# Servo motor for small machine axes, 400 W

**Who needs it**
- Builders of packaging, assembly and handling machines. They drive belts, screws and gearboxes that must start, stop and hold position quickly.
- A machine must know its position at power-up without a homing run, even if an axis was turned while the power was off.

**Product**
- An AC servo motor with a built-in absolute encoder. No brake, no gearing, no shaft seal.
- Middle-priced; 100,000 a year.

**Performance**
- 400 W, 200 V class, three-phase
- 1.27 N m rated, 4.46 N m peak
- 3,000 rpm rated, 6,000 rpm top
- 24-bit position within a turn, with turns counted on battery
- Rotor inertia at most 0.25 × 10⁻⁴ kg m²
- Shaft load: 245 N radial, 25 mm out from the mounting face, and 74 N thrust

**Must fit**
- 60 mm square flange, pilot 50 h7 and 3 mm high
- Four M5 socket screws on a 70 mm circle, fitted from the motor side
- Shaft 14 h6, 30 mm out, for a key 5 × 5 × 14, with an M5 thread in its end
- The customer's amplifier: 2.4 A continuous, 9.3 A peak. For the encoder it gives 5 V, a 3.6 V battery line and one serial pair.

**Size and mass**
- At most 95 mm behind the mounting face
- At most 48 mm from the axis to the top of the connectors, as delivered
- At most 1.35 kg

**Environment and safety**
- Air up to 40 °C, storage down to −20 °C
- IP67 with plugs fitted, except where the shaft comes out
- Random vibration of 0.02 g²/Hz
- 1,500 V test between winding and earth
- Both cables unplug at the motor, on the same side. No plug can go in wrongly, and earth connects first.

**Open**
- Processes, materials and suppliers

---

**What the brief fixes**

The power checks out: 1.27 N m × 314 rad/s = 399 W. The flange and the 95 mm limit leave little room for copper, so heat and length drive the layout. The worst shaft load is 245 N, 25 mm out.

**1. A cross-shaped body, so the M5 screws can be reached**

An M5 head is 8.5 mm wide and sits 24.75 mm from both centre lines, so it reaches 29 mm. A plain 60 mm square body would cover it. A round 60 mm body clears it, but leaves no room for body screws outside the 58 mm spigots. I use a cross with 39 mm arms and R6.5 reliefs. Four M3 × 50 screws run through the arms' corners and clamp front bracket, frame and rear bracket together.

**2. Twelve separate teeth, ten poles**

- With a sleeve of 29.5 mm and a 35 mm core, rated torque needs a shear of 1.27 / (2π × 0.01475² × 0.035) = 27 kPa in the air gap. That is high for a motor without a fan, so the slots must be full of copper.
- A one-piece core would be wound through the 2.1 mm slot openings. The needle's lane would take up to 2.1 mm of about 5 mm mean coil room. Separate teeth are wound from outside and lose no lane.
- Each coil has 68 turns of 0.475 mm wire, four coils in series to a phase. 272 turns × 91 mm over 0.177 mm² gives about 2.4 Ω. The loss at 2.4 A is 3 × 2.4² × 2.4 = 41 W cold, or 58 W at 120 °C. With the needle's lane it would be up to about 100 W.
- Eight poles on twelve teeth has a winding factor of 0.866 against 0.933 for ten. At equal flux that costs 16% more copper loss.

**3. Carrying the heat out and keeping the voltage in**

The wire runs at 2.4 / 0.1772 = 13.5 A/mm², too much for coils in still air. Filled epoxy therefore joins them to the aluminium frame. Each tooth has a seamless PPS spool, 0.8 mm thick under the coil. Two 0.06 mm polyester tapes lie between neighbouring coils.

The frame is shrunk on the core with 0.08 mm. At 95 °C aluminium has outgrown steel by 56 × 11.4 × 10⁻⁶ × 75 = 0.05 mm, so 0.03 mm remains. If the frame takes all the stretch, its 2 mm wall carries 37 MPa and presses with 37 × 2 / 28 = 2.6 MPa. With friction of 0.15 and nominal sizes, that grips with roughly 68 N m, against 4.46 N m. The bore's H6 can take 0.019 mm of the 0.03 mm, so the core's outside needs a limit before release. A lug between two ribs sets the core's angle.

**4. A light rotor that holds its magnets**

Ten NdFeB bars, 2.95 mm thick, are bonded to a ten-sided laminated core. A 0.15 mm stainless sleeve covers them and leaves a 0.45 mm air gap. At 6,000 rpm each 5.1 g magnet pulls 0.0051 × 0.013 × 628² = 26 N. If every bond failed, the sleeve would carry 260 / 2π = 41 N over 5.25 mm², or 8 MPa.

**5. The rear bearing is the fixed one**

- The 14 mm shaft end must pass the front bearing, so that is a 6202 with a 15 mm bore. It sits partly inside the pilot, which saves length. The rear one is a 6001.
- Bearing centres are 56.9 mm apart and the load hangs 29.7 mm out. The front carries 245 × 86.6 / 56.9 = 373 N, the rear 128 N.
- Bending in the C45 shaft is 7.3 N m / 331 mm³ = 22 MPa at the front bearing.
- Fixing the front bearing instead would put the length tolerances of frame, brackets and shaft into the encoder's reading gap, plus about 0.05 mm of heat growth. So a plate clamps the rear outer ring and the encoder hub clamps the inner one. The front outer ring floats under a 120 N wave washer, more than the 74 N thrust.

**6. Two readers on one disc**

The reflective disc is centred within 0.005 mm. At a track radius of 10.5 mm, one reader would turn that into 98 arcseconds of error. Two readers opposite each other cancel it in their mean. A small magnet and a magnetic sensor count turns on the battery, with no gears. A 0.3 mm gap round the hub keeps grease off the disc without rubbing.

**7. Plugs on top, no loose power leads**

- Three bent brass wires are soldered to the wiring board, potted with it, and stand up into the power socket. Flying leads would have to be threaded through the window and sealed one by one.
- Contacts stand 3.6 mm apart, with 2.6 mm of air between them. The earth contact is 0.9 mm higher, so it connects first. Its shorter cavity keys the plug.
- Seven 0.6 mm wires lead from the encoder connector to a keyed plug on the board. They are long enough to plug in before the cover closes.

**8. Sealing the joints**

Two 56 × 1 O-rings seal the frame, a 50 × 1 ring seals the cover, and a moulded gasket seals the encoder connector. The O-ring grooves are 0.78 mm high, a 22% squeeze. Silicone seals the power socket and can be cut for repair.

**Making, at 100,000 a year**

- Brackets and cover: die-cast A380. Seats and joints are machined, so the castings carry about 0.4 mm of stock there.
- Frame: extruded 6063-T6. Bore, spigots and joint faces are cut in one chucking, so they run true.
- Laminations, balance rings, bearing plate, shield: stamped from strip.
- Shaft: turned, then ground between centres, with undercuts for the wheel.
- Spools: moulded round each stack and its two pins, which leaves no seam.
- Bought: bearings, magnets, disc, reader chips, O-rings, screws.

**Assembly and service**

1. Wind the teeth, close the ring, solder on board and contacts, shrink on the frame, pot.
2. Clamp the rear bearing in its bracket; fit the earth contact; set the stator on.
3. Guide the rotor in with a jig and press it into the rear bearing, backed through the throat.
4. Add washer, O-ring, front bracket and body screws, then the power socket.
5. Fit spacer, hub with disc, and board. Store the error map.
6. Plug in the harness; close the cover; push on the cap.

Removing the cover exposes the board; the hub lies under it. A new disc or board needs a new error map.

**Check against the brief**

- Power and torque: to be tested. I estimate 1.35 N m at 2.4 A and 4.49 N m at 9.3 A; the peak has under 1% in hand. NdFeB loses about 0.1% of its flux per kelvin, so both must be worked out with hot magnets before release; if short, the 35 mm stack must grow.
- 3,000 rpm: to be tested under load; back EMF is about 102 V between lines.
- 6,000 rpm: to be tested. Back EMF is about 0.56 / 3 × 628 × √3 = 203 V, as much as the supply, so the amplifier must weaken the field. The buyer must confirm that it can; if not, the coils need fewer turns, which costs torque per ampere.
- Inertia: estimated 0.227 × 10⁻⁴ kg m²; to be tested.
- 24 bits and turn counting: to be tested; the reader chips resolve 24 bits.
- Shaft loads: met for the shaft's strength: 22 MPa bending and 8.3 MPa peak torsion, both tripled for notches, combine to 79 MPa, against about 250 MPa fatigue strength for C45. Bearing life is open (see below) and to be tested.
- Flange 60 mm, pilot 50 h7 × 3, M5 screws on 70 mm, shaft 14 h6 × 30, key 5 × 5 × 14 and M5 thread: met as drawn.
- Length: met, 10.5 + 37 + 19.7 + 18.3 = 85.5 mm of 95. Height: met, 42.7 mm of 48 over the cap. Mass: met, 1.2 kg of 1.35.
- Amplifier lines (5 V, 3.6 V, one pair), detachable cables, keyed plugs, earth first by 0.9 mm: met.
- 40 °C air: to be tested. Coils are estimated at 120 °C; the resin is class F.
- −20 °C storage, IP67, vibration and 1,500 V: to be tested.
- Price level: not costed; needs quotes.

**Weak spots**

- Rear bearing life. With full radial load, full thrust and the washer's push, the equivalent load is about 0.56 × 128 + 1.6 × 194 = 382 N. A 5.1 kN rating then gives about 13,000 h at 3,000 rpm. The brief sets no life, so I must ask the buyer for one. A 6201 would last longer, but its 32 mm ring needs a larger boss, in the room where the contacts pass.
- The coil room is nearly full, so winding must be neat; a trial must show that 68 turns fit.
- The encoder's board header and plug are rated for 105 °C, and the frame may reach 95 °C. Measure them at rated load; above 105 °C they need a hotter-rated type.
- Nothing seals the output shaft except the bearing's shield.

design.py (build123d, millimetres) builds the pieces and their assembly, and ends with product, the parts list, where each made piece names the folder of its shop programs. Its other words: bodies: what moves as one, the first standing still; joins: how the copies of a body hold; joints: a tree, each at 0 in the pose drawn; flexible: thin and springy; cables: drawn only; order: each copy with the way it comes from, and how far; show: about six seconds of the product at work; stands: false if it is held, hung or bolted down; mounted: what a wall, door or bench holds; in_place: wound, tied or threaded where it sits; yearly: how many are made in a year; spec: the ratings, loads, sizes and flows of such a product; drives: what moves each axis; tools: tool points with their payload; tolerances: datums, sizes and fits that matter, by piece. Part 1 of 2:

FILE: design.py
"""AC servo motor: 400 W, 200 V class, 60 mm flange, ten poles on twelve teeth, 24-bit absolute encoder.

Pieces are built along Z, which runs from the mounting face to the rear; Y is up. A size ending in _AT is a depth behind the mounting face.
"""
import functools
import math

from build123d import *


# ---- Body
FLAT = 30  # half of the flange's square
ARM, ARM_R, RELIEF_R = 19.5, 1.5, 6.5  # the body is a cross: half width of an arm, its edge radius, the relief behind each mounting hole
FRAME_AT, FRAME_LEN, REAR_LEN, COVER_LEN = 10.5, 37, 19.7, 18.3
REAR_AT = FRAME_AT + FRAME_LEN
COVER_AT = REAR_AT + REAR_LEN
STOCK = 0.4  # on machined faces of castings
DRAFT, CORE_DRAFT, BOSS_DRAFT = 1, 2.5, 4  # degrees
LEAD_IN = 0.3
SPIGOT_D, SPIGOT_PLAY, SPIGOT_LEN = 58, 0.02, 2  # the frame's ends enter both brackets
SWELL = (0.01, 0.06)  # the front and the rear spigot grow by this when the frame is shrunk on the core, and are turned so much smaller
SPIGOTS = [round(SPIGOT_D - SPIGOT_PLAY - swell, 2) for swell in SWELL]
CORD, GLAND = 1, 0.78  # O-ring cord, and its height when squeezed
REGISTER = SPIGOT_LEN + GLAND
TIE_R, TIE_ANGLE, TIE_LEN = 31.5, 31.4, 50  # four body screws, one beside each mounting hole
CLEAR = {2: 2.4, 3: 3.4}  # clearance holes
PITCH = {2: 0.4, 3: 0.5, 5: 0.8}

# ---- Front bracket; the mounting face is that of the 60 mm servo flange: pilot 50 h7, four M5 on a 70 circle
FLANGE_T, FLANGE_R = 6, 5.5
PILOT_D, PILOT_H = 50, 3
BOLT_R, BOLT_D, BOLT_SINK, BOLT_CORE = 35, 5.5, 6.4, 4.7
OPENING_D, LIP_T, WEB_T = 25, 1, 2  # the web that the casting is gated through is bored away
DIMPLE_R, DIMPLE_D, DIMPLE_DEEP, DIMPLE_RIM = 18.4, 3, 0.3, 0.2  # four, shallow over the corner of the bearing's seat
POCKET_W, POCKET_DEEP, WASHER_T = 7, 4, 0.6
NECK_IN = 0.1  # the bracket's neck stands just inside the frame
FRONT_BOSS_R, FRONT_BOSS_AT, FRONT_ROOM_R, FRONT_FLOOR_AT = 20.2, 7.4, 27, 2
RIB_T, FRONT_RIBS = 2.4, 8

# ---- Bearings: bore, outside, width, outside of the inner ring
FRONT_BEARING, REAR_BEARING = (15, 35, 11, 21.4), (12, 28, 8, 17.1)  # 6202 and 6001
RING_FACE, SHIELD_SUNK = 2.15, 0.5  # width of the inner ring's face; the shield lies below it
BEAD_OUT, BEAD_W, BEAD_DEEP = 1.5, 0.6, 0.3  # the bead pressed into a shield, and how far it lies outside the inner ring
WAVE_D, WAVE_BORE, WAVE_T, WAVES = 34.5, 28, 0.5, 3
WAVE_FITTED, WAVE_DRAWN = 1.2, 1.4  # 2.3 high when free, which gives 120 N; it is drawn only 0.2 into its seats
FRONT_BEARING_AT = -PILOT_H + LIP_T + WAVE_FITTED
REAR_BEARING_AT = 57.6

# ---- Stator
TEETH, FIRST_TOOTH = 12, 45
SHEET, SHEETS = 0.35, 100
STACK = round(SHEET * SHEETS, 2)
CORE_AT = 13.9
CORE_MIDDLE, CORE_DEEP = CORE_AT + STACK / 2, round(REAR_AT + SPIGOT_LEN - CORE_AT, 2)
CORE_D, BORE_D, DRAWN_D = 56, 30.4, 55.2  # the core stops on the step to the bore as extruded
CORE_TIGHT = 0.08  # the frame is shrunk on at 160 C; at 95 C 0.03 of this is left
TOOTH_W, SHOE_W, SHOE_EDGE, SLOT_IN, SLOT_OUT, SLOT_R = 4.2, 5.8, 15.5, 15.8, 25.2, 0.2
TONGUE_R, TONGUE_PLACE = 0.5, 27.05  # segments key into each other
STACKING_D, STACKING_PLACE = 1.2, 26.8  # the hole that the sheets are lined up by
LINING, DRUM_H, DRUM_R = 0.8, 0.8, 0.8  # tooth insulator: its wall in the slot, and over the tooth's ends
CHEEK_T, CHEEK_H, CHEEK_DRAFT = 1.1, (2.7, 4.8), 0.5  # inner and outer cheek where they stand beyond the stack
ROOT_R = 0.25  # where the cheeks meet the drum; the first turn lies in it
COIL_IN, COIL_OUT = SLOT_IN + LINING, SLOT_OUT - LINING
TURNS, WIRE_D, WIRE_OVER = 68, 0.475, 0.519  # bare, and over its grade 1 enamel
FILM_T, FILM_IN, FILM_LEG, FILM_PLAY = 0.06, 16.1, 1.8, 0.01  # phase tape: its short leg is stuck on the outer cheek, the long one folded over the coil
FILM_LEN = STACK + 2 * CHEEK_H[0]
COIL_CLEAR = FILM_T + 2 * FILM_PLAY  # from the middle of the slot
CLOCK_W, CLOCK_REACH, CLOCK_H, CLOCK_PLAY = 2, 27.2, (1.5, 3.5), 0.2  # a lug on each outer cheek; one of them keys the core between two ribs of the frame
CLOCK_ANGLE, CLOCK_RIB_W, CLOCK_RIB_R = 75, 1.6, 26.3
BLOCK_W, BLOCK_OUT, BLOCK_H = 6, 26.2, 3  # it carries a coil's two terminal pins
TERMINAL_PIN, PIN_X, PIN_Y, PIN_FOOT = (0.7, 5), 25.4, 1.8, 1  # PIN_FOOT: the plastic between pin and core
WRAP_D, WRAP_H, WRAP_RUN, TAIL_HOLE = 1.8, 1.2, 0.5, 1.1  # a coil's end is wrapped round its pin and soldered
WIRING_D, WIRING_BORE, WIRING_T = 53.5, 33, 1  # it lies on the outer cheeks
WIRING_AT = CORE_AT + STACK + CHEEK_H[1]
POT_FRONT = [(18, 10.6), (23.5, 8.6)]  # radius and depth: the resin slopes past the front bearing
POT_REAR_AT, POT_NOSE_D, POT_RIM_T, POT_RIM_D = 55.3, 54.3, 1, 55.5

# ---- Shaft and rotor; the shaft end is 14 h6 with a keyway for an ISO 773 key 5 x 5 x 14 and an M5 centre hole
SHAFT_D, SHAFT_OUT, TIP_CHAMFER = 14, 30, 0.4
KEY_W, KEY_DEEP, KEY_LEN, KEY_FIT = 5, 3, 17, (-0.03, 0)  # the fit is N9
END_THREAD, END_TAP, END_DRILL, END_SINK = 5, 8, 11, 6.5
COLLAR_D, SEAT_D, SEAT_TIGHT, NECK_D, STUB_D, STUB_PLAY = 19, 16, 0.06, 15.6, 8, 0.01
JOURNAL_TIGHT = 0.005  # the middle of k5
UNDERCUT_W, UNDERCUT_DEEP = 1.3, 0.2  # run-out for the grinding wheel
SHAFT_END_AT, HUB_TAP, HUB_DRILL, HUB_SINK = 69.8, 7, 8.5, 3.6
DRIVE_PIN, DRIVE_R, DRIVE_HOLE, DRIVE_DEEP, DRIVE_EYE = (1, 4), 2.9, 1.05, 2.4, 1.25  # bonded into the shaft, it keys the encoder hub
POLES, FACET, RIDGE_H = 10, 11.5, 0.4
MAGNET_W, MAGNET_T, MAGNET_CROWN, MAGNET_EDGE = 7, 2.95, 4.6, 2.4
MAGNET_BOND, MAGNET_LEAD = 0.05, (0.3, 0.8)  # the glue line under a magnet; the bevel at each end that leads the sleeve on
SLEEVE_D, SLEEVE_T = 29.5, 0.15  # leaves 0.1 for its bond and an air gap of 0.45
BALANCE_D, BALANCE_T = 28, 1
PLATE_D, PLATE_BORE, PLATE_T, PLATE_SCREW_R, PLATE_EAR = 33, 24, 2, 17, 7  # it clamps the rear bearing's outer ring
PLATE_ANGLES, PLATE_SINK, PLATE_GAP = (45, 165, 285), 4.5, 0.2  # the gap to the boss stays open for the narrowest ring
PLATE_AT = REAR_BEARING_AT - PLATE_T

# ---- Rear bracket; heights from its joint with the frame
ROOM_R, ROOM_SHELF, ROOM_FLOOR, ROOM_FLOOR_R = 27.8, 17.1, 18.7, 22.3
BOSS_R, LUG_W = 16.5, 6.6
BOSS_FACE = REAR_BEARING_AT + PLATE_GAP - REAR_AT
SHOULDER = REAR_BEARING_AT + REAR_BEARING[2] - REAR_AT
THROAT_D = 24.5  # bored with the bearing's seat; it centres the encoder spacer, and the shoulder touches the outer ring only
DECK_D, DECK_PLAY, DECK = 50, 0.1, 21.5  # pilot for the cover
POST_W, POST_TOP, REAR_RIB_TOP = 5.4, 14.8, 15
TERMINAL_T, TERMINAL_D, TERMINAL_REACH, CRIMP_D, CRIMP_LEN, CRIMP_H = 0.6, 5.5, 7.5, 2.2, 3.5, 1.2  # the earth contact's ring terminal
LOCK_WASHER = (3.2, 6, 0.4)  # under the earth screw; its teeth are left off
TIE_TAP, COVER_TAP, BOARD_TAP, EARTH_TAP, PLUG_TAP, PLATE_TAP = 7, 7, 4.7, 5, 3.6, 4.5  # thread depths
WINDOW_W, WINDOW_L, WINDOW_R, WINDOW_Z = 17.6, 6.2, 1.6, 11
LEDGE, ROOF, ROOF_W, ROOF_FRONT = 26, 23.4, 32, 8.7  # the power socket's seat; its cast front stands clear of the potted stator
THROUGH_W, THROUGH_X = 15.8, 0.3  # the opening between the ledges is off centre, so that the socket seats one way only
EARTH_W, EARTH_TOP = 7.2, WINDOW_Z + CRIMP_H
PLUG_SCREW_X, PLUG_PEG_X, PLUG_PEG_Z, PLUG_PEG_D, PLUG_PEG_DEEP, PLUG_SINK = 12.25, 8.35, 4.7, 2, 2, 2.6

# ---- Power socket: U, V, W and earth, each in a cavity of its own; heights above the axis
SOCKET_PLAY, SOCKET_CROWN, SOCKET_FLOOR, SOCKET_FOOT = 0.25, 28.6, 22.4, 20.9
WAYS, WAY_PITCH = 4, 3.6
CAVITY, EARTH_CAVITY, CAVITY_R = (2.6, 3.6), (2.6, 2.6), 0.5  # the earth's is too short for a phase of the plug, which so goes in one way only
PRONG_D, PRONG_BEND, PRONG_POINT = 1, 1.5, 0.2  # the contacts are bent from wire
PHASE_Y, PHASE_TIP, PHASE_HOLE, PHASE_OUT = 19.2, 25.6, 1.2, 0.3  # where a phase contact is soldered into the wiring board, and its tip
EARTH_Y, EARTH_TIP, EARTH_SLOPE, EARTH_TAIL = 19.6, 26.5, 15, 5.2  # the earth contact stands higher: it makes first and breaks last
CONTACT_PLAY, FUNNEL_D = 0.15, 2.3  # funnels lead the contacts through the socket's floor, and sealant fills the play

# ---- Encoder
HUB_AT = REAR_BEARING_AT + REAR_BEARING[2]
HUB_BORE_DEEP, HUB_FLANGE, HUB_SEAT, HUB_WELL, HUB_LEN, HUB_SLEEVE, HUB_D = 4.6, 5.4, 6.9, 6.2, 7.9, 14, 20
DISC_D, DISC_BORE, DISC_T, DISC_PLAY = 26, 11, 1, 0.04  # within this play the track is centred optically before the bond cures
TURN_MAGNET, WELL_PLAY = (6, 9, 1.5), 0.1
READER, READER_R, READ_GAP = (4, 4, 0.9), 10.5, 1  # two readers lie opposite each other; their mean is free of the disc's run-out and the bearing's play
SENSOR, SENSOR_Y = (2, 2, 0.8), -4  # over the ring magnet's face
BOARD_D, BOARD_T, BOARD_SCREW_R, BOARD_HOLE = 44, 1.6, 19.3, 2.2
BOARD_AT = HUB_AT + HUB_SEAT + DISC_T + READ_GAP + READER[2]
SPACER_H = round(BOARD_AT - REAR_AT - DECK, 2)
SPACER_WALL, SPACER_FLOOR, SPACER_BOSS, SPACER_PLAY = 1.6, 1.2, 5, 0.1
COLLAR_H, GAP_SEAL, GAP_LIP = 2.9, 0.3, 0.4  # the spacer closes round the hub without touching it, and keeps grease from the disc
SPACER_PEG, SPACER_PEG_H, SPACER_PEG_HOLE = 1.8, 1.5, 2  # it clocks the spacer
DOWEL_D, DOWEL_HOLE, DOWEL_R, DOWEL_ANGLES = 1.3, 1.5, 20.2, (25, 140)  # uneven, so that the board fits one way
HEADER, HEADER_Y, PLUG_OUT, PLUG_IN, WIRE_PITCH, SIGNAL_D = (9, 5.36, 3.1), -15, 1.6, (7.6, 3.6, 2.1), 1, 0.6  # Molex Pico-Clasp, seven ways
SHIELD_D, SHIELD_H, SHIELD_T, SHIELD_R, SHIELD_GAP_W, SHIELD_GAP_DEEP = 47.6, 11, 0.5, 2.5, 12, 8.4

# ---- Encoder cover and connector; heights from the cover's joint
COVER_DRAFT, COVER_STEP = 1.5, 7.8
COVER_END_T, COVER_ROOM_D = 2, 49.4
COVER_SCREW, NOTCH_R = (16, 26.5), 3.4  # one notch in each arm
LIGHTEN, LIGHTEN_D, LIGHTEN_DEEP = (-15, 25.5), 4, 6  # cored out of each arm's full corner; it ends 2 short of the harness port
COVER_GLAND_D, COVER_REGISTER = 52.6, 2.2
PORT_X, PORT_Z, PORT_SEAT, PORT_EDGE = -8, 9.4, 29.3, 3  # the connector's place on top, and its milled seat
PORT_W, PORT_L, PORT_SCREW, PORT_TAP = 11, 3.6, 5.3, 3.6
PLUG_FIXING, FIXING_TAP = [(5, PORT_SCREW), (-5, -PORT_SCREW)], 3  # the encoder plug's two M2 screws pass the connector's base
BASE_W, BASE_L, BASE_T, BASE_R = 19, 15.2, 2.2, 2.6
SHROUD_W, SHROUD_L, SHROUD_H, SHROUD_WALL, PIN_FLOOR = 14.4, 6.4, 9.6, 1, 2.8
SHROUD_KEY = (1, 0.5)  # it lets the plug in one way only, and faces a gap between two pins
GASKET_W, GASKET_H, GROOVE_W, GROOVE_DEEP, GROOVE_R = 1, 1.6, 1.45, 1.25, 2.75  # GROOVE_R: from the port's middle line to the groove's
PINS, PIN_PITCH, PIN_STAGGER, PIN_D, PIN_COLLAR, PIN_UP, PIN_DOWN = 7, 1.4, 0.8, 0.8, (1.2, 0.4), 5.9, 3.4
PIN_SEAT = PIN_FLOOR / 2
CAP_WIDEST, CAP_LIFT = 2, 0.1
CAP_ROWS = [(0, 21.2, 17.2, 3.2), (1, 21.8, 17.5, 3.4), (CAP_WIDEST, 22, 17.6, 3.5), (3.3, 21.7, 17.4, 3.5), (4.6, 20.7, 16.7, 3.3), (6, 19.7, 15.9, 3.1),
            (7.6, 19.3, 15.5, 3), (9, 19, 15.2, 3), (10.2, 18.2, 14.4, 3), (11, 16.4, 12.6, 3), (11.4, 12.8, 10, 3), (11.8, 8.6, 7.6, 3),
            (12.4, 6, 5.8, 2.6), (13, 4, 3.9, 1.8), (13.3, 1.6, 1.6, 0.7)]  # height, width, length, corner radius
CAP_ROOM = [(0, 19, 15.2, 2.6), (0.7, 18.6, 14.85, 2.5), (CAP_WIDEST, 18.5, 14.8, 2.5), (4.1, 18.3, 14.7, 2.5), (6, 17.2, 13.4, 2.2), (8.8, 16.6, 12.8, 2), (9.9, 15.2, 11.4, 2),
            (10.3, 7, 6, 2), (11.7, 2.4, 2.4, 1)]  # stretches 0.4 over the connector's base


def polar(r, angle):
    return r * math.cos(math.radians(angle)), r * math.sin(math.radians(angle))


def lean(height, angle):
    """How far a wall leans over that height."""
    return height * math.tan(math.radians(angle))


def quarters(x, y):
    return [(x, y), (-y, x), (-x, -y), (y, -x)]


def drilled(thread, tapped):
    """Depth of the tap drill under a thread of that depth."""
    return round(tapped + 1.5 * PITCH[thread] + 0.1, 1)


BOLTS = quarters(*polar(BOLT_R, 45))
TIES = quarters(*polar(TIE_R, TIE_ANGLE))
COVER_SCREWS = quarters(*COVER_SCREW)
PLATE_SCREWS = [polar(PLATE_SCREW_R, a) for a in PLATE_ANGLES]
SPACER_PEG_PLACE = PLATE_SCREWS[0]
READERS = [polar(READER_R, a) for a in (0, 180)]
BOARD_ANGLES = (90, 210, 330)
BOARD_SCREWS = [polar(BOARD_SCREW_R, a) for a in BOARD_ANGLES]
DOWELS = [polar(DOWEL_R, a) for a in DOWEL_ANGLES]
TOOTH_ANGLES = [FIRST_TOOTH + k * 360 / TEETH for k in range(TEETH)]
HALF_SLOT = 180 / TEETH
TAIL_R, TAIL_ANGLE = math.hypot(PIN_X, PIN_Y), math.degrees(math.atan2(PIN_Y, PIN_X))
*PHASE_X, EARTH_X = [THROUGH_X + ((WAYS - 1) / 2 - k) * WAY_PITCH for k in range(WAYS)]
SOCKET_AT = REAR_AT + WINDOW_Z
PHASE_CONTACT = (PHASE_TIP - PHASE_Y, SOCKET_AT - WIRING_AT + PHASE_OUT, 90)  # prong, tail, and the bend between them
EARTH_CONTACT = (EARTH_TIP - EARTH_Y, EARTH_TAIL, 90 - EARTH_SLOPE)
EARTH = tuple(corner - run for corner, run in zip((EARTH_X, EARTH_Y), polar(EARTH_TAIL - CRIMP_LEN + TERMINAL_REACH, EARTH_SLOPE)))
PIN_PLACES = [((k - (PINS - 1) / 2) * PIN_PITCH, PIN_STAGGER * (-1) ** k) for k in range(PINS)]


# ---- Sketches that several pieces share

def half_section(*points):
    """Half of a round piece, from corners (radius, z) or (radius, z, fillet)."""
    with BuildSketch(Plane.XZ) as section:
        Polygon(*[p[:2] for p in points], align=None)
        for r, z, radius in (p for p in points if len(p) == 3):
            fillet(section.vertices().sort_by_distance((r, z, 0))[0], radius)
    return section.sketch


def ring_sketch(bore, outside):
    with BuildSketch() as ring:
        Circle(outside / 2)
        Circle(bore / 2, mode=Mode.SUBTRACT)
    return ring.sketch


def cross_sketch(z, less=0.0, notched=False):
    """The body's section at height z, smaller all round by less."""
    flat, arm = FLAT - less, ARM - less
    with BuildSketch(Plane.XY.offset(z)) as cross:
        Rectangle(2 * flat, 2 * arm)
        Rectangle(2 * arm, 2 * flat)
        fillet([v for v in cross.vertices() if max(abs(v.X), abs(v.Y)) < arm + 0.01], RELIEF_R + less)
        if notched:
            with PolarLocations(0, 4), Locations((COVER_SCREW[0] - NOTCH_R, COVER_SCREW[1] - NOTCH_R)):
                RectangleRounded(4 * NOTCH_R, 4 * NOTCH_R, NOTCH_R, align=Align.MIN, mode=Mode.SUBTRACT)
        tips = [v for v in cross.vertices() if max(abs(v.X), abs(v.Y)) > flat - 0.01]
        fillet(tips, ARM_R - less)
    return cross.sketch


def spoke_sketch(z, inner, outer, width, angles):
    """Round-ended ribs or bosses between two radii."""
    with BuildSketch(Plane.XY.offset(z)) as spokes:
        for angle in angles:
            with Locations(polar((inner + outer) / 2, angle)):
                SlotCenterToCenter(outer - inner, width, rotation=angle)
    return spokes.sketch


def tapped_section(thread, tapped, sink=None, deep=None):
    """A blind tapped hole from z = 0 downward, with the drill's point and a chamfered mouth."""
    core, deep = (thread - PITCH[thread]) / 2, deep or drilled(thread, tapped)
    mouth = (sink or thread + 0.2) / 2
    return half_section((0, 1), (mouth + 1, 1), (thread / 2, thread / 2 - mouth), (thread / 2, -tapped), (core, -tapped), (core, -deep), (0, -deep - lean(core, 31)))


def tapped_hole(*sizes):
    with BuildPart() as hole:
        revolve(tapped_section(*sizes), Axis.Z)
    return hole.part


def from_front(z):
    """Holes on this plane run toward the rear; x and y stay those of the piece."""
    return lambda places: [Location((x, y, z), (180, 0, 0)) for x, y in places]


def from_top(y):
    return lambda places: [Location((x, y, z), (-90, 0, 0)) for x, z in places]


# ---- Housing

@functools.cache
def front_casting():
    back, seat = FRAME_AT + STOCK, FRONT_BEARING[1] / 2 - STOCK
    pilot, web = PILOT_D / 2 + STOCK, -PILOT_H + WEB_T
    shelf = FRAME_AT - REGISTER + STOCK
    with BuildPart() as casting:
        with BuildSketch(Plane.XY.offset(FLANGE_T)):
            RectangleRounded(2 * FLAT, 2 * FLAT, FLANGE_R)
        extrude(amount=-FLANGE_T - STOCK, taper=DRAFT)
        extrude(cross_sketch(FLANGE_T, NECK_IN), amount=back - FLANGE_T, taper=DRAFT)
        revolve(half_section((0, -PILOT_H), (pilot - 0.15, -PILOT_H), (pilot, -STOCK, 0.6), (pilot + 1, -STOCK), (pilot + 1, 0), (0, 0)), Axis.Z)
        # the cored bore and register, and ribbed pockets round the bearing's boss
        revolve(half_section((0, web), (seat - 0.2, web, 0.8), (seat + 0.2, FRONT_BOSS_AT), (FRONT_ROOM_R, FRONT_BOSS_AT), (FRONT_ROOM_R + 0.1, shelf),
                             (SPIGOT_D / 2 - STOCK - 0.2, shelf), (SPIGOT_D / 2 - STOCK, back), (0, back)), Axis.Z, mode=Mode.SUBTRACT)
        with BuildSketch(Plane.XY.offset(FRONT_BOSS_AT)) as cores:
            add(ring_sketch(2 * FRONT_BOSS_R, 2 * FRONT_ROOM_R - 0.4))
            with PolarLocations(FRONT_BOSS_R, FRONT_RIBS):
                Rectangle(FLAT, RIB_T - 0.6, mode=Mode.SUBTRACT)
            fillet(cores.vertices(), 1.5)
        extrude(amount=FRONT_FLOOR_AT - FRONT_BOSS_AT, taper=BOSS_DRAFT, mode=Mode.SUBTRACT)
        fillet(casting.edges().filter_by_position(Axis.Z, FRONT_FLOOR_AT - 0.01, FRONT_FLOOR_AT + 0.01), 0.8)
        # pockets for the body screws open to the flange's edges
        with BuildSketch(Plane.XY.offset(-STOCK)):
            with PolarLocations(0, 4), Locations((TIES[0][0] + POCKET_W / 2, TIES[0][1])):
                SlotCenterToCenter(POCKET_W, POCKET_W + 2 * lean(STOCK, CORE_DRAFT))
        pockets = extrude(amount=POCKET_DEEP + STOCK, taper=CORE_DRAFT, mode=Mode.PRIVATE)
        add(pockets.fillet(0.5, pockets.edges().group_by(Axis.Z)[-1]), mode=Mode.SUBTRACT)
        with Locations(*[(x, y, -STOCK) for x, y in BOLTS]):
            Cone(BOLT_CORE / 2 + 0.1, BOLT_CORE / 2 - 0.35, FLANGE_T + STOCK, align=(Align.CENTER, Align.CENTER, Align.MIN), mode=Mode.SUBTRACT)
        ball = (DIMPLE_D ** 2 / 4 + DIMPLE_DEEP ** 2) / (2 * DIMPLE_DEEP)
        with Locations(*[(x, y, -PILOT_H) for x, y in quarters(*polar(DIMPLE_R, 45))]):
            with Locations((0, 0, DIMPLE_DEEP - ball)):
                Sphere(ball, rotation=(0, 90, 0), mode=Mode.SUBTRACT)
            Cone(DIMPLE_D / 2 + DIMPLE_RIM, DIMPLE_D / 2 - DIMPLE_RIM, 2 * DIMPLE_RIM, mode=Mode.SUBTRACT)
    return casting.part


def make_front_bracket():
    far, pilot, seat, spigot = 2 * FLAT, PILOT_D / 2, FRONT_BEARING[1] / 2, SPIGOT_D / 2
    lip, floor = -PILOT_H + LIP_T, FRAME_AT - REGISTER
    with BuildPart() as bracket:
        add(front_casting())
        # mounting face and pilot
        revolve(half_section((pilot - LEAD_IN - 1, -PILOT_H - 1), (far, -PILOT_H - 1), (far, 0), (pilot, 0), (pilot, -PILOT_H + LEAD_IN)), Axis.Z, mode=Mode.SUBTRACT)
        # opening and bearing seat
        revolve(half_section((0, -PILOT_H), (OPENING_D / 2, -PILOT_H), (OPENING_D / 2, lip), (seat, lip), (seat, FRONT_BOSS_AT - 0.5), (seat + 0.5, FRONT_BOSS_AT), (0, FRONT_BOSS_AT)),
                Axis.Z, mode=Mode.SUBTRACT)
        # register for the frame; its floor is the O-ring's seat
        revolve(half_section((FRONT_ROOM_R - 1, floor), (spigot, floor), (spigot, FRAME_AT - LEAD_IN), (spigot + LEAD_IN, FRAME_AT), (far, FRAME_AT), (far, FRAME_AT + 1), (FRONT_ROOM_R - 1, FRAME_AT + 1)),
                Axis.Z, mode=Mode.SUBTRACT)
        with Locations(*from_front(0)(BOLTS)):
            CounterSinkHole(BOLT_D / 2, BOLT_SINK / 2, FLANGE_T + 1, 90)
        with Locations(*from_front(0)(TIES)):
            Hole(CLEAR[3] / 2, FRAME_AT + 1)
    return bracket.part


def drawn_bore():
    """The frame's bore as extruded, with the two ribs that key the core."""
    with BuildSketch() as bore:
        Circle(DRAWN_D / 2)
        with PolarLocations(CLOCK_RIB_R, 1, CLOCK_ANGLE), GridLocations(0, CLOCK_W + CLOCK_PLAY + CLOCK_RIB_W, 1, 2):
            RectangleRounded(2 * CLOCK_RIB_W, CLOCK_RIB_W, 0.5, align=(Align.MIN, Align.CENTER), mode=Mode.SUBTRACT)
    return bore.sketch


def make_stator_frame():
    front, rear = (d / 2 for d in SPIGOTS)
    bore, end = CORE_D / 2, FRAME_LEN + SPIGOT_LEN
    with BuildPart() as frame:
        extrude(cross_sketch(0), amount=FRAME_LEN)
        revolve(half_section((0, -SPIGOT_LEN), (front - 0.2, -SPIGOT_LEN), (front, 0.2 - SPIGOT_LEN), (front, 0), (rear, FRAME_LEN), (rear, end - 0.2), (rear - 0.2, end), (0, end)), Axis.Z)
        extrude(drawn_bore(), amount=end, both=True, mode=Mode.SUBTRACT)
        revolve(half_section((0, end - CORE_DEEP), (bore, end - CORE_DEEP), (bore, end - 0.5), (bore + 0.15, end), (0, end)), Axis.Z, mode=Mode.SUBTRACT)
        with Locations(*TIES):
            Hole(CLEAR[3] / 2)
    return frame.part


def rear_bosses():
    # lugs for the plate's screws, posts for the board's screws, ribs, the earth boss and the roof under the window
    below = ROOM_FLOOR + 0.5
    with BuildPart() as bosses:
        extrude(spoke_sketch(below, BOSS_R - 1, ROOM_R, RIB_T, PLATE_ANGLES), amount=REAR_RIB_TOP - below, taper=BOSS_DRAFT)
        fillet(bosses.edges().group_by(Axis.Z)[0], 0.6)
        extrude(spoke_sketch(below, BOSS_R - 2, PLATE_SCREW_R, LUG_W, PLATE_ANGLES), amount=BOSS_FACE - STOCK - below, taper=CORE_DRAFT)
        extrude(spoke_sketch(below, BOSS_R - 2, BOARD_SCREW_R, POST_W, BOARD_ANGLES), amount=POST_TOP - below, taper=BOSS_DRAFT)
        extrude(spoke_sketch(below, BOSS_R, ROOM_R, EARTH_W, [math.degrees(math.atan2(EARTH[1], EARTH[0]))]), amount=EARTH_TOP - below, taper=BOSS_DRAFT)
        with BuildSketch(Plane.XY.offset(below)):
            with Locations((0, ROOF)):
                Rectangle(ROOF_W, FLAT - 1 - ROOF, align=(Align.CENTER, Align.MIN))
        extrude(amount=ROOF_FRONT - below, taper=CORE_DRAFT)
        Cylinder(SPIGOT_D / 2, 2 * DECK, mode=Mode.INTERSECT)
    return bosses.part


@functools.cache
def rear_casting():
    face, deck = REAR_LEN + STOCK, DECK + STOCK
    seat, throat = REAR_BEARING[1] / 2 - STOCK, THROAT_D / 2 - STOCK
    wall = ROOM_R - lean(ROOM_SHELF - REGISTER, CORE_DRAFT)
    with BuildPart() as casting:
        extrude(cross_sketch(-STOCK), amount=face + STOCK, taper=DRAFT)
        revolve(half_section((0, face), (DECK_D / 2 + STOCK + 0.1, face), (DECK_D / 2 + STOCK - 0.1, deck), (0, deck)), Axis.Z)
        # the room for the contacts, round the bearing's boss
        revolve(half_section((0, -STOCK), (SPIGOT_D / 2 - STOCK, -STOCK), (SPIGOT_D / 2 - STOCK - 0.2, REGISTER - STOCK), (ROOM_R, REGISTER - STOCK), (wall, ROOM_SHELF, 1),
                             (ROOM_FLOOR_R + 1.4, ROOM_SHELF, 1), (ROOM_FLOOR_R, ROOM_FLOOR, 1), (BOSS_R + 0.5, ROOM_FLOOR, 1), (BOSS_R, BOSS_FACE - STOCK), (0, BOSS_FACE - STOCK)),
                Axis.Z, mode=Mode.SUBTRACT)
        add(rear_bosses())
        fillet(casting.edges(Select.NEW), 0.5)
        # the cored bore ends at the web that the casting is gated through
        revolve(half_section((0, BOSS_FACE - 1), (seat + 0.2, BOSS_FACE - 1), (seat - 0.2, SHOULDER - STOCK, 0.8), (throat + 0.1, SHOULDER - STOCK), (throat - 0.1, deck - WEB_T, 0.8), (0, deck - WEB_T)),
                Axis.Z, mode=Mode.SUBTRACT)
    return casting.part


def rear_top(z):
    """Height of the rear bracket's drafted top."""
    return FLAT - lean(z + STOCK, DRAFT)


def make_rear_bracket():
    far, spigot, seat, throat = 2 * FLAT, SPIGOT_D / 2, REAR_BEARING[1] / 2, THROAT_D / 2
    deck, lugs = (DECK_D - DECK_PLAY) / 2, PLATE_SCREW_R + LUG_W / 2 + 0.5
    with BuildPart() as bracket:
        add(rear_casting())
        # joint face and register; its floor is the O-ring's seat
        revolve(half_section((ROOM_R - 1, -1), (far, -1), (far, 0), (spigot + LEAD_IN, 0), (spigot, LEAD_IN), (spigot, REGISTER), (ROOM_R - 1, REGISTER)), Axis.Z, mode=Mode.SUBTRACT)
        # boss face, bearing seat and throat
        revolve(half_section((0, BOSS_FACE - 1), (lugs, BOSS_FACE - 1), (lugs, BOSS_FACE), (seat + 0.5, BOSS_FACE), (seat, BOSS_FACE + 0.5), (seat, SHOULDER), (throat, SHOULDER),
                             (throat, DECK + 1), (0, DECK + 1)), Axis.Z, mode=Mode.SUBTRACT)
        # rear face with the cover's pilot
        revolve(half_section((far, REAR_LEN), (deck, REAR_LEN), (deck, DECK - LEAD_IN), (deck - LEAD_IN, DECK), (throat + LEAD_IN, DECK), (throat, DECK - LEAD_IN), (throat, DECK + 1), (far, DECK + 1)),
                Axis.Z, mode=Mode.SUBTRACT)
        with Locations(*from_front(0)(TIES)):
            add(tapped_hole(3, TIE_TAP), mode=Mode.SUBTRACT)
        with Locations(*from_front(EARTH_TOP)([EARTH])):
            add(tapped_hole(3, EARTH_TAP), mode=Mode.SUBTRACT)
        with Locations(*[(x, y, REAR_LEN) for x, y in COVER_SCREWS]):
            add(tapped_hole(3, COVER_TAP), mode=Mode.SUBTRACT)
        with Locations(*[(x, y, DECK) for x, y in BOARD_SCREWS]):
            add(tapped_hole(2, BOARD_TAP), mode=Mode.SUBTRACT)
        with Locations(*from_front(BOSS_FACE)(PLATE_SCREWS)):
            add(tapped_hole(2, PLATE_TAP), mode=Mode.SUBTRACT)
        with Locations((*SPACER_PEG_PLACE, DECK)):
            CounterSinkHole(SPACER_PEG_HOLE / 2, SPACER_PEG_HOLE / 2 + LEAD_IN, SPACER_PEG_H + LEAD_IN, 90)
        # window for the power socket, with a ledge at each end
        for x, width, floor in ((0, WINDOW_W, LEDGE), (THROUGH_X, THROUGH_W, ROOF - 0.3)):
            with BuildSketch(Plane.XZ.offset(-FLAT)):
                with Locations((x, WINDOW_Z)):
                    RectangleRounded(width, WINDOW_L, WINDOW_R)
            extrude(amount=FLAT - floor, mode=Mode.SUBTRACT)
        # the power plug's two screws and two pegs
        with Locations(*from_top(rear_top(WINDOW_Z))([(x, WINDOW_Z) for x in (-PLUG_SCREW_X, PLUG_SCREW_X)])):
            add(tapped_hole(2, PLUG_TAP, PLUG_SINK), mode=Mode.SUBTRACT)
        with Locations(*from_top(rear_top(PLUG_PEG_Z) + 0.2)([(x, PLUG_PEG_Z) for x in (-PLUG_PEG_X, PLUG_PEG_X)])):
            CounterSinkHole(PLUG_PEG_D / 2, PLUG_SINK / 2 + 0.2, PLUG_PEG_DEEP + 0.2, 90)
    return bracket.part


@functools.cache
def cover_casting():
    room, end = COVER_ROOM_D / 2, COVER_LEN - COVER_END_T
    with BuildPart() as casting:
        extrude(cross_sketch(-STOCK), amount=COVER_STEP + STOCK, taper=COVER_DRAFT)
        extrude(cross_sketch(COVER_STEP, lean(COVER_STEP + STOCK, COVER_DRAFT), notched=True), amount=COVER_LEN - COVER_STEP, taper=COVER_DRAFT)
        fillet(casting.faces().sort_by(Axis.Z)[-1].edges(), 0.6)
        revolve(half_section((0, -STOCK), (room, -STOCK), (room - lean(end + STOCK, CORE_DRAFT), end, 1), (0, end)), Axis.Z, mode=Mode.SUBTRACT)
        with Locations(*[(x, y, -STOCK) for x, y in quarters(*LIGHTEN)]):
            Cone(LIGHTEN_D / 2, LIGHTEN_D / 2 - lean(LIGHTEN_DEEP, 3), LIGHTEN_DEEP, align=(Align.CENTER, Align.CENTER, Align.MIN), mode=Mode.SUBTRACT)
    return casting.part


def make_encoder_cover():
    far = 2 * FLAT
    with BuildPart() as cover:
        add(cover_casting())
        # joint face, O-ring seat and register
        revolve(half_section((0, -1), (far, -1), (far, 0), (COVER_GLAND_D / 2, 0), (COVER_GLAND_D / 2, GLAND), (DECK_D / 2, GLAND), (DECK_D / 2, COVER_REGISTER), (0, COVER_REGISTER)), Axis.Z, mode=Mode.SUBTRACT)
        with Locations(*from_front(0)(COVER_SCREWS)):
            Hole(CLEAR[3] / 2, COVER_STEP + 0.01)
        # the connector's seat, port and screws
        with Locations((PORT_EDGE, PORT_SEAT, 0)):
            Box(FLAT, 2, far, align=(Align.MAX, Align.MIN, Align.CENTER), mode=Mode.SUBTRACT)
        with BuildSketch(Plane.XZ.offset(-FLAT)):
            with Locations((PORT_X, PORT_Z)):
                SlotOverall(PORT_W, PORT_L)
        extrude(amount=FLAT - ARM, mode=Mode.SUBTRACT)
        with Locations(*from_top(PORT_SEAT)([(PORT_X, PORT_Z + side * PORT_SCREW) for side in (-1, 1)])):
            add(tapped_hole(2, PORT_TAP), mode=Mode.SUBTRACT)
        with Locations(*from_top(PORT_SEAT)([(PORT_X + x, PORT_Z - y) for x, y in PLUG_FIXING])):
            add(tapped_hole(2, FIXING_TAP), mode=Mode.SUBTRACT)
    return cover.part


# ---- Stator; a tooth lies along X

def segment_sketch(keyed=True):
    half, outside, bore = HALF_SLOT, (CORE_D + CORE_TIGHT) / 2, BORE_D / 2
    shoe = (math.sqrt(bore ** 2 - (SHOE_W / 2) ** 2), SHOE_W / 2)
    side = [shoe, (SHOE_EDGE, SHOE_W / 2), (SLOT_IN, TOOTH_W / 2), (SLOT_OUT, TOOTH_W / 2), (SLOT_OUT, lean(SLOT_OUT, half)), polar(outside, half)]
    with BuildSketch() as segment:
        with BuildLine():
            Polyline(*side)
            ThreePointArc(side[-1], (outside, 0), polar(outside, -half))
            Polyline(*[(x, -y) for x, y in side])
            ThreePointArc((shoe[0], -shoe[1]), (bore, 0), shoe)
        make_face()
        if keyed:
            fillet([v for v in segment.vertices() if abs(v.X - SLOT_OUT) < 0.01 and abs(v.Y) < TOOTH_W], SLOT_R)
            with Locations(polar(TONGUE_PLACE, half)):
                Circle(TONGUE_R)
            with Locations(polar(TONGUE_PLACE, -half)):
                Circle(TONGUE_R + 0.02, mode=Mode.SUBTRACT)
            with Locations((STACKING_PLACE, 0)):
                Circle(STACKING_D / 2, mode=Mode.SUBTRACT)
    return segment.sketch


def make_stator_lamination():
    with BuildPart() as lamination:
        extrude(segment_sketch(), amount=SHEET)
    return lamination.part


def slot_edge(x, clear):
    """The point at x that lies so far from the middle of the slot."""
    return x, lean(x, HALF_SLOT) - clear / math.cos(math.radians(HALF_SLOT))


def cheek_sketch(inner, outer, clear, draft=0.0):
    """A cheek between two faces. It reaches to the middle of both slots, and thins toward them by its draft."""
    thin = lean(lean(outer, HALF_SLOT), draft)
    side = [(inner, 0), slot_edge(inner + thin, clear), slot_edge(outer - thin, clear), (outer, 0)]
    with BuildSketch() as cheek:
        Polygon(*[(x, -y) for x, y in side], *side[2:0:-1], align=None)
    return cheek.sketch


def coil_sketch(x, build=0.0):
    """The insulator's drum with that depth of turns on it."""
    with BuildSketch(Plane.YZ.offset(x)) as outline:
        RectangleRounded(TOOTH_W + 2 * (LINING + build), STACK + 2 * (DRUM_H + build), DRUM_R + build)
    return outline.sketch


def coil_build(x):
    return slot_edge(x, COIL_CLEAR)[1] - TOOTH_W / 2 - LINING


def drum_rims(edges):
    """Those of the edges that run round the drum, at either cheek."""
    drum = coil_sketch(0).wire()
    return [edge for edge in edges if min(abs(edge.center().X - x) for x in (COIL_IN, COIL_OUT)) < 0.1 and drum.distance_to((0, edge.center().Y, edge.center().Z)) < 0.01]


def cheek_lugs():
    """On the outer cheek: the terminal block at the rear, the key at the front."""
    with BuildPart() as lugs:
        with Locations((SLOT_OUT, 0, STACK / 2)):
            Box(BLOCK_OUT - SLOT_OUT, BLOCK_W, BLOCK_H, align=(Align.MIN, Align.CENTER, Align.MIN))
        with Locations((SLOT_OUT, 0, -STACK / 2 - CLOCK_H[0])):
            Box(CLOCK_REACH - SLOT_OUT, CLOCK_W, CLOCK_H[1] - CLOCK_H[0], align=(Align.MIN, Align.CENTER, Align.MAX))
    return lugs.part


def make_tooth_insulator():
    """A spool without a seam, moulded round a stack and two terminal pins. z = 0 is the middle of the core."""
    with BuildPart() as insulator:
        extrude(coil_sketch(SLOT_IN), amount=SLOT_OUT - SLOT_IN)
        extrude(cheek_sketch(COIL_IN - CHEEK_T, COIL_IN, COIL_CLEAR, CHEEK_DRAFT), amount=STACK / 2 + CHEEK_H[0], both=True)
        extrude(cheek_sketch(COIL_OUT, COIL_OUT + CHEEK_T, FILM_PLAY, CHEEK_DRAFT), amount=STACK / 2 + CHEEK_H[1], both=True)
        fillet(drum_rims(insulator.edges()), ROOT_R)
        add(cheek_lugs())
        with Locations((PIN_X, 0, STACK / 2 + BLOCK_H)):  # room for the wraps
            Box(BLOCK_W, BLOCK_W, BLOCK_H, align=(Align.CENTER, Align.CENTER, Align.MIN), mode=Mode.SUBTRACT)
        extrude(segment_sketch(), amount=STACK / 2, both=True, mode=Mode.SUBTRACT)
        with Locations(*[(PIN_X, y, STACK / 2 + BLOCK_H) for y in (-PIN_Y, PIN_Y)]):
            Hole(TERMINAL_PIN[0] / 2, BLOCK_H - PIN_FOOT)
    return insulator.part


@functools.cache
def winding():
    """A coil's outside, with the wraps of its two ends. It fills its half of each slot, up to the phase tape."""
    tuck = COIL_OUT - COIL_CLEAR
    with BuildPart() as coil:
        loft([coil_sketch(x, coil_build(x)) for x in (COIL_IN, tuck)], ruled=True)
        extrude(coil_sketch(tuck, coil_build(COIL_OUT) - FILM_LEG), amount=COIL_OUT - tuck)
        with BuildSketch(Plane.XY.offset(STACK / 2 + BLOCK_H)):
            with Locations(*[(PIN_X - WRAP_RUN / 2, y) for y in (-PIN_Y, PIN_Y)]):
                SlotCenterToCenter(WRAP_RUN, WRAP_D)
        extrude(amount=WRAP_H)
    return coil.part


def make_coil():
    with BuildPart() as coil:
        add(winding())
        extrude(coil_sketch(0), amount=CORE_D, mode=Mode.SUBTRACT)
        fillet(drum_rims(coil.edges()), ROOT_R)
        with Locations(*[(PIN_X, y) for y in (-PIN_Y, PIN_Y)]):
            Hole(TERMINAL_PIN[0] / 2)
    return coil.part


FILM_CORNER = slot_edge(COIL_OUT, FILM_PLAY)
FILM_W = math.hypot(*FILM_CORNER) - FILM_IN


def tape_sketch():
    """The origin is the corner outside the crease; the long leg runs along -X."""
    leg, across = polar(FILM_LEG, 270 - HALF_SLOT), polar(FILM_T, 180 - HALF_SLOT)
    inside = (-FILM_T / math.tan(math.radians(45 - HALF_SLOT / 2)), -FILM_T)
    with BuildSketch() as tape:
        Polygon((0, 0), (-FILM_W, 0), (-FILM_W, -FILM_T), inside, (leg[0] + across[0], leg[1] + across[1]), leg, align=None)
        fillet(tape.vertices().sort_by_distance((*inside, 0))[0], FILM_T)
        fillet(tape.vertices().sort_by_distance((0, 0, 0))[0], 2 * FILM_T)
    return tape.sketch


def make_phase_tape():
    with BuildPart() as tape:
        extrude(tape_sketch(), amount=FILM_LEN / 2, both=True)
    return tape.part


def make_wiring_board():
    # the pins stand in close pairs, so the board goes on only in steps of a whole tooth, and each of these wires the motor alike
    with BuildPart() as board:
        extrude(ring_sketch(WIRING_BORE, WIRING_D), amount=WIRING_T)
        with PolarLocations(PIN_X, TEETH, FIRST_TOOTH), GridLocations(0, 2 * PIN_Y, 1, 2):
            Hole(TAIL_HOLE / 2)
        with Locations(*[(x, PHASE_Y) for x in PHASE_X]):
            Hole(PHASE_HOLE / 2)
    return board.part


def wound_tooth():
    """The room that one wound segment takes from the resin."""
    with BuildPart() as tooth:
        extrude(segment_sketch(keyed=False), amount=STACK / 2, both=True)
        add(winding())
        extrude(cheek_sketch(COIL_IN - CHEEK_T, COIL_IN, COIL_CLEAR), amount=STACK / 2 + CHEEK_H[0], both=True)
        extrude(cheek_sketch(COIL_OUT - COIL_CLEAR, COIL_OUT + CHEEK_T, 0), amount=STACK / 2 + CHEEK_H[1], both=True)
        add(cheek_lugs())
        with Locations(*[(PIN_X, y, STACK / 2 + PIN_FOOT) for y in (-PIN_Y, PIN_Y)]):
            Cylinder(TERMINAL_PIN[0] / 2, TERMINAL_PIN[1], align=(Align.CENTER, Align.CENTER, Align.MIN))
    return tooth.part


def make_encapsulation():
    """Resin cast round the coils; its two rims are the inner walls of the O-rings' grooves. z = 0 is the middle of the core."""
    bore, rim, nose, proud = BORE_D / 2 + 0.1, DRAWN_D / 2, POT_NOSE_D / 2, GLAND - 0.2
    front, mouth, back = FRAME_AT - SPIGOT_LEN - proud, REAR_AT + SPIGOT_LEN, CORE_AT + STACK
    outline = [(bore, POT_FRONT[0][1]), *POT_FRONT, (rim - POT_RIM_T, POT_FRONT[1][1]), (rim - POT_RIM_T, front), (rim, front), (rim, CORE_AT), (SLOT_OUT + 1.5, CORE_AT),
               (SLOT_OUT + 1.5, back), (CORE_D / 2, back), (CORE_D / 2, mouth), (POT_RIM_D / 2, mouth), (POT_RIM_D / 2, mouth + proud), (nose, mouth + proud),
               (nose, POT_REAR_AT), (bore, POT_REAR_AT)]
    with BuildPart() as resin:
        revolve(half_section(*[(r, depth - CORE_MIDDLE) for r, depth in outline]), Axis.Z)
        with PolarLocations(0, TEETH, FIRST_TOOTH):
            add(wound_tooth(), mode=Mode.SUBTRACT)
        with PolarLocations(FILM_IN, TEETH, FIRST_TOOTH + HALF_SLOT):
            Box(FILM_W + LINING, 3 * FILM_T, FILM_LEN, align=(Align.MIN, Align.CENTER, Align.CENTER), mode=Mode.SUBTRACT)
        with BuildSketch(Plane.XY.offset(-STACK / 2)):  # the frame's ribs
            Circle(CORE_D / 2)
            add(drawn_bore(), mode=Mode.SUBTRACT)
        extrude(amount=FRAME_AT - SPIGOT_LEN - CORE_AT, mode=Mode.SUBTRACT)
        with BuildSketch(Plane.XY.offset(WIRING_AT - CORE_MIDDLE)):
            add(ring_sketch(WIRING_BORE, WIRING_D))
        extrude(amount=WIRING_T, mode=Mode.SUBTRACT)
        with Locations(*[(x, PHASE_Y, WIRING_AT - PHASE_OUT - CORE_MIDDLE) for x in PHASE_X]):
            Cylinder(PRONG_D / 2, PHASE_CONTACT[1], align=(Align.CENTER, Align.CENTER, Align.MIN), mode=Mode.SUBTRACT)
    return resin.part


# ---- Rotor

def shaft_steps():
    """Each step of the shaft from the tip: diameter, where it starts, where it ends."""
    journal, collar, seat = FRONT_BEARING_AT - (FRONT_BEARING[0] - SHAFT_D) / 2, FRONT_BEARING_AT + FRONT_BEARING[2], CORE_AT - BALANCE_T
    neck, stub = CORE_AT + STACK + BALANCE_T + 0.5, HUB_AT - LEAD_IN
    ends = [-SHAFT_OUT, journal, collar, seat, neck, REAR_BEARING_AT, stub, SHAFT_END_AT]
    sizes = [SHAFT_D, FRONT_BEARING[0] + JOURNAL_TIGHT, COLLAR_D, SEAT_D + SEAT_TIGHT, NECK_D, REAR_BEARING[0] + JOURNAL_TIGHT, STUB_D - STUB_PLAY]
    return dict(zip(("end", "front journal", "collar", "seat", "neck", "rear journal", "stub"), zip(sizes, ends, ends[1:])))

def make_shaft():
    (end, tip, _), (front, start, _), (collar, behind, _), (seat, core, _), (neck, past, _), (rear, shoulder, _), (stub, step, last) = [(d / 2, a, b) for d, a, b in shaft_steps().values()]
    with BuildPart() as shaft:
        revolve(half_section((0, tip), (end - TIP_CHAMFER, tip), (end, tip + TIP_CHAMFER), (end, start), (front, FRONT_BEARING_AT), (front, behind), (collar, behind), (collar, core), (seat, core),
                             (seat, past - LEAD_IN), (neck, past + LEAD_IN), (neck, shoulder), (rear, shoulder), (rear, step - LEAD_IN), (rear - LEAD_IN, step), (stub, step),
                             (stub, last - LEAD_IN), (stub - LEAD_IN, last), (0, last)), Axis.Z)
        for r, z in ((front, behind - UNDERCUT_W), (rear, shoulder)):
            with BuildSketch(Plane.XY.offset(z)):
                add(ring_sketch(2 * (r - UNDERCUT_DEEP), 2 * r + 1))
            extrude(amount=UNDERCUT_W, mode=Mode.SUBTRACT)
        with BuildSketch(Plane.XZ.offset(-SHAFT_D / 2)):
            with Locations((0, -SHAFT_OUT)):
                SlotCenterToCenter(2 * KEY_LEN, KEY_W, rotation=90)
        extrude(amount=KEY_DEEP, mode=Mode.SUBTRACT)
        with Locations(*from_front(-SHAFT_OUT)([(0, 0)])):
            add(tapped_hole(END_THREAD, END_TAP, END_SINK, END_DRILL), mode=Mode.SUBTRACT)
        with Locations((0, 0, SHAFT_END_AT)):
            add(tapped_hole(3, HUB_TAP, HUB_SINK, HUB_DRILL), mode=Mode.SUBTRACT)
        with Locations((0, DRIVE_R, SHAFT_END_AT)):
            Hole(DRIVE_HOLE / 2, DRIVE_DEEP)
    return shaft.part


def rotor_sketch():
    """Ten flats, with a ridge between each two that places the magnets."""
    with BuildSketch() as core:
        RegularPolygon(FACET + RIDGE_H, POLES, major_radius=False, rotation=180 / POLES)
        with PolarLocations(FACET, POLES):
            Rectangle(2 * RIDGE_H, MAGNET_W + 0.1, align=(Align.MIN, Align.CENTER), mode=Mode.SUBTRACT)
        Circle(SEAT_D / 2, mode=Mode.SUBTRACT)
    return core.sketch


def make_rotor_lamination():
    with BuildPart() as lamination:
        extrude(rotor_sketch(), amount=SHEET)
    return lamination.part


def make_magnet():
    foot, (bevel, run) = FACET + MAGNET_BOND, MAGNET_LEAD
    top = foot + MAGNET_T
    crown = math.sqrt(top ** 2 - (MAGNET_CROWN / 2) ** 2)
    with BuildPart() as magnet:
        with BuildSketch():
            with BuildLine():
                Polyline((crown, MAGNET_CROWN / 2), (foot + MAGNET_EDGE, MAGNET_W / 2), (foot, MAGNET_W / 2), (foot, -MAGNET_W / 2), (foot + MAGNET_EDGE, -MAGNET_W / 2), (crown, -MAGNET_CROWN / 2))
                ThreePointArc((crown, -MAGNET_CROWN / 2), (top, 0), (crown, MAGNET_CROWN / 2))
            make_face()
        extrude(amount=STACK, dir=(0, 0, 1))
        revolve(half_section((0, 0), (top - bevel, 0), (top + bevel, 2 * run), (top + bevel, STACK - 2 * run), (top - bevel, STACK), (0, STACK)), Axis.Z, mode=Mode.INTERSECT)
    return magnet.part


def make_ring(bore, outside, height):
    with BuildPart() as ring:
        extrude(ring_sketch(bore, outside), amount=height)
    return ring.part


def make_magnet_sleeve():
    return make_ring(SLEEVE_D - 2 * SLEEVE_T, SLEEVE_D, STACK)


def make_balance_ring():
    return make_ring(SEAT_D, BALANCE_D, BALANCE_T)


def plate_sketch():
    with BuildSketch() as plate:
        Circle(PLATE_D / 2)
        with Locations(*PLATE_SCREWS):
            Circle(PLATE_EAR / 2)
        fillet([v for v in plate.vertices() if abs(math.hypot(v.X, v.Y) - PLATE_D / 2) < 0.01 and abs(v.Y) > 1], 2)
    return plate.sketch


def make_bearing_plate():
    with BuildPart() as plate:
        extrude(plate_sketch(), amount=PLATE_T)
        Hole(PLATE_BORE / 2)
        with Locations(*from_front(0)(PLATE_SCREWS)):
            CounterSinkHole(BOARD_HOLE / 2, PLATE_SINK / 2, PLATE_T, 90)
    return plate.part


# ---- Encoder

def make_encoder_hub():
    sleeve, bore, pilot, well = HUB_SLEEVE / 2, STUB_D / 2, (DISC_BORE - DISC_PLAY) / 2, (TURN_MAGNET[1] + WELL_PLAY) / 2
    with BuildPart() as hub:
        revolve(half_section((bore + LEAD_IN, 0), (sleeve - LEAD_IN, 0), (sleeve, 2 * LEAD_IN), (sleeve, HUB_FLANGE), (HUB_D / 2, HUB_FLANGE), (HUB_D / 2, HUB_SEAT), (pilot, HUB_SEAT),
                             (pilot, HUB_LEN - LEAD_IN), (pilot - LEAD_IN, HUB_LEN), (well, HUB_LEN), (well, HUB_WELL), (CLEAR[3] / 2, HUB_WELL), (CLEAR[3] / 2, HUB_BORE_DEEP),
                             (bore, HUB_BORE_DEEP), (bore, LEAD_IN)), Axis.Z)
        with Locations((0, DRIVE_R)):
            Hole(DRIVE_EYE / 2)
    return hub.part


def make_encoder_spacer():
    outside, inside = BOARD_D / 2, BOARD_D / 2 - SPACER_WALL
    collar, bore, lip, t = (THROAT_D - SPACER_PLAY) / 2, HUB_SLEEVE / 2 + GAP_SEAL, SPACER_FLOOR + GAP_LIP, SPACER_FLOOR
    with BuildPart() as spacer:
        revolve(half_section((bore, 0), (bore + 0.05, -COLLAR_H), (bore + t - 0.05, -COLLAR_H), (bore + t, 0, 0.4), (collar - t, 0, 0.4), (collar - t + 0.1, -COLLAR_H), (collar - LEAD_IN, -COLLAR_H),
                             (collar, LEAD_IN - COLLAR_H), (collar, 0), (outside, 0), (outside - 0.1, SPACER_H), (inside + 0.1, SPACER_H), (inside, t, 0.5),
                             (bore + t + GAP_LIP, t), (bore + t, lip), (bore + 0.05, lip)), Axis.Z)
        with BuildSketch():
            with Locations(*BOARD_SCREWS):
                Circle(SPACER_BOSS / 2)
            with Locations(*DOWELS):
                Circle(DOWEL_D)
        extrude(amount=SPACER_H, taper=DRAFT)
        with Locations(*[(x, y, SPACER_H) for x, y in DOWELS]):
            Cone(DOWEL_D / 2, DOWEL_D / 2 - 0.05, BOARD_T - 0.2, align=(Align.CENTER, Align.CENTER, Align.MIN))
        with BuildSketch(Plane.XY.offset(SPACER_H)):
            with Locations(*BOARD_SCREWS):
                Circle(CLEAR[2] / 2 + 0.05)
        extrude(amount=-SPACER_H, taper=0.6, mode=Mode.SUBTRACT)
        with Locations(SPACER_PEG_PLACE):
            Cone(SPACER_PEG / 2 - 0.05, SPACER_PEG / 2, SPACER_PEG_H, align=(Align.CENTER, Align.CENTER, Align.MAX))
    return spacer.part


def make_encoder_board():
    with BuildPart() as board:
        with BuildSketch():
            Circle(BOARD_D / 2)
        extrude(amount=BOARD_T)
        with Locations(*BOARD_SCREWS):
            Hole(BOARD_HOLE / 2)
        with Locations(*DOWELS):
            Hole(DOWEL_HOLE / 2)
    return board.part


def shield_cup():
    """z = 0 is the outside of the cup's floor."""
    outside, inside = SHIELD_D / 2, SHIELD_D / 2 - SHIELD_T
    with BuildPart() as cup:
        revolve(half_section((0, 0), (outside, 0, SHIELD_R), (outside, -SHIELD_H), (inside, -SHIELD_H), (inside, -SHIELD_T, SHIELD_R - SHIELD_T), (0, -SHIELD_T)), Axis.Z)
    return cup.part


def make_encoder_shield():
    with BuildPart() as shield:
        add(shield_cup())
        with BuildSketch(Plane.XZ):  # the harness passes here
            with Locations((PORT_X, -SHIELD_H)):
                RectangleRounded(SHIELD_GAP_W, 2 * SHIELD_GAP_DEEP, 1.5)
        extrude(amount=-SHIELD_D, mode=Mode.SUBTRACT)
    return shield.part


# ---- Connectors; Z is the way the plug comes off

def make_power_socket():
    """z = 0 is the ledge that it sits on. It is pushed down over the four contacts."""
    length = WINDOW_L - SOCKET_PLAY
    with BuildPart() as socket:
        with BuildSketch():
            RectangleRounded(WINDOW_W - SOCKET_PLAY, length, WINDOW_R)
        extrude(amount=SOCKET_CROWN - LEDGE, taper=0.6)
        with BuildSketch():
            with Locations((THROUGH_X, 0)):
                RectangleRounded(THROUGH_W - SOCKET_PLAY, length, WINDOW_R)
        extrude(amount=SOCKET_FOOT - LEDGE, taper=0.6)
        with Locations((0, 0, -LEDGE)):
            Cylinder(SOCKET_CROWN - 0.01, 2 * WINDOW_L, rotation=(90, 0, 0), mode=Mode.INTERSECT)
        with BuildSketch(Plane.XY.offset(SOCKET_FLOOR - LEDGE)):
            with Locations(*[(x, 0) for x in PHASE_X]):
                RectangleRounded(*CAVITY, CAVITY_R)
            with Locations((EARTH_X, 0)):
                RectangleRounded(*EARTH_CAVITY, CAVITY_R)
        extrude(amount=FLAT - SOCKET_FLOOR, taper=-0.6, mode=Mode.SUBTRACT)
        with Locations(*from_front(SOCKET_FOOT - LEDGE)([(x, 0) for x in (*PHASE_X, EARTH_X)])):
            CounterSinkHole((PRONG_D + CONTACT_PLAY) / 2, FUNNEL_D / 2, WINDOW_L, 90)
    return socket.part


def make_contact(prong, tail, bend):
    """The origin is the corner of the bend; the prong stands along Z and the tail leaves toward +X."""
    with BuildPart() as contact:
        with BuildLine(Plane.XZ) as wire:
            FilletPolyline((0, prong), (0, 0), polar(tail, bend - 90), radius=PRONG_BEND)
        with BuildSketch(Plane.XY.offset(prong)):
            Circle(PRONG_D / 2)
        sweep(path=wire.line)
        chamfer([edge for end in contact.faces().filter_by(GeomType.PLANE) for edge in end.edges()], PRONG_POINT)
    return contact.part


def make_power_contact():
    return make_contact(*PHASE_CONTACT)


def make_earth_contact():
    return make_contact(*EARTH_CONTACT)


def port_ring(width):
    """A band of that width along the gasket's groove."""
    with BuildSketch() as ring:
        SlotCenterToCenter(PORT_W - PORT_L, 2 * GROOVE_R + width)
        SlotCenterToCenter(PORT_W - PORT_L, 2 * GROOVE_R - width, mode=Mode.SUBTRACT)
    return ring.sketch


def make_encoder_connector():
    with BuildPart() as shell:
        with BuildSketch():
            RectangleRounded(BASE_W, BASE_L, BASE_R)
        extrude(amount=BASE_T, taper=DRAFT)
        with BuildSketch(Plane.XY.offset(BASE_T)):
            RectangleRounded(SHROUD_W, SHROUD_L, 2)
        extrude(amount=SHROUD_H - BASE_T, taper=0.6)
        with BuildSketch(Plane.XY.offset(SHROUD_H)):
            RectangleRounded(SHROUD_W - 2 * SHROUD_WALL, SHROUD_L - 2 * SHROUD_WALL, 1)
            with Locations((0, SHROUD_L / 2 - SHROUD_WALL)):
                Rectangle(*SHROUD_KEY, align=(Align.CENTER, Align.MAX), mode=Mode.SUBTRACT)
        extrude(amount=PIN_FLOOR - SHROUD_H, taper=0.6, mode=Mode.SUBTRACT)
        roots = [shell.faces().filter_by_position(Axis.Z, z - 0.01, z + 0.01).filter_by(Plane.XY)[0] for z in (BASE_T, PIN_FLOOR)]
        fillet(roots[0].inner_wires()[0].edges() + roots[1].edges(), 0.25)
        extrude(port_ring(GROOVE_W), amount=GROOVE_DEEP, mode=Mode.SUBTRACT)
        with Locations(*[(x, y, PIN_SEAT) for x, y in PIN_PLACES]):
            add(make_encoder_pin(), mode=Mode.SUBTRACT)
        with Locations(*[(x, y, BASE_T) for x, y in ((0, PORT_SCREW), (0, -PORT_SCREW), *PLUG_FIXING)]):
            Hole(BOARD_HOLE / 2, BASE_T)
    return shell.part


def pin_outline():
    """z = 0 is the middle of the collar, which is moulded in."""
    tip, collar, half = PIN_D / 2, PIN_COLLAR[0] / 2, PIN_COLLAR[1] / 2
    return [(0, -PIN_DOWN), (tip, -PIN_DOWN), (tip, -2 * half), (collar, -half), (collar, half), (tip, 2 * half), (tip, PIN_UP - 0.3), (tip - 0.15, PIN_UP), (0, PIN_UP)]


def make_encoder_pin():
    with BuildPart() as pin:
        revolve(half_section(*pin_outline()), Axis.Z)
    return pin.part


def make_connector_gasket():
    with BuildPart() as gasket:
        extrude(port_ring(GASKET_W), amount=GASKET_H / 2, both=True)
        fillet(gasket.edges().group_by(Axis.Z)[0] + gasket.edges().group_by(Axis.Z)[-1], 0.45 * GASKET_W)
    return gasket.part


def cap_sketches(rows):
    sketches = []
    for z, width, length, radius in rows:
        with BuildSketch(Plane.XY.offset(z)) as row:
            RectangleRounded(width, length, radius)
        sketches.append(row.sketch)
    return sketches


def make_protective_cap():
    with BuildPart() as cap:
        loft(cap_sketches(CAP_ROWS))
        loft(cap_sketches(CAP_ROOM), ruled=True, mode=Mode.SUBTRACT)
    return cap.part
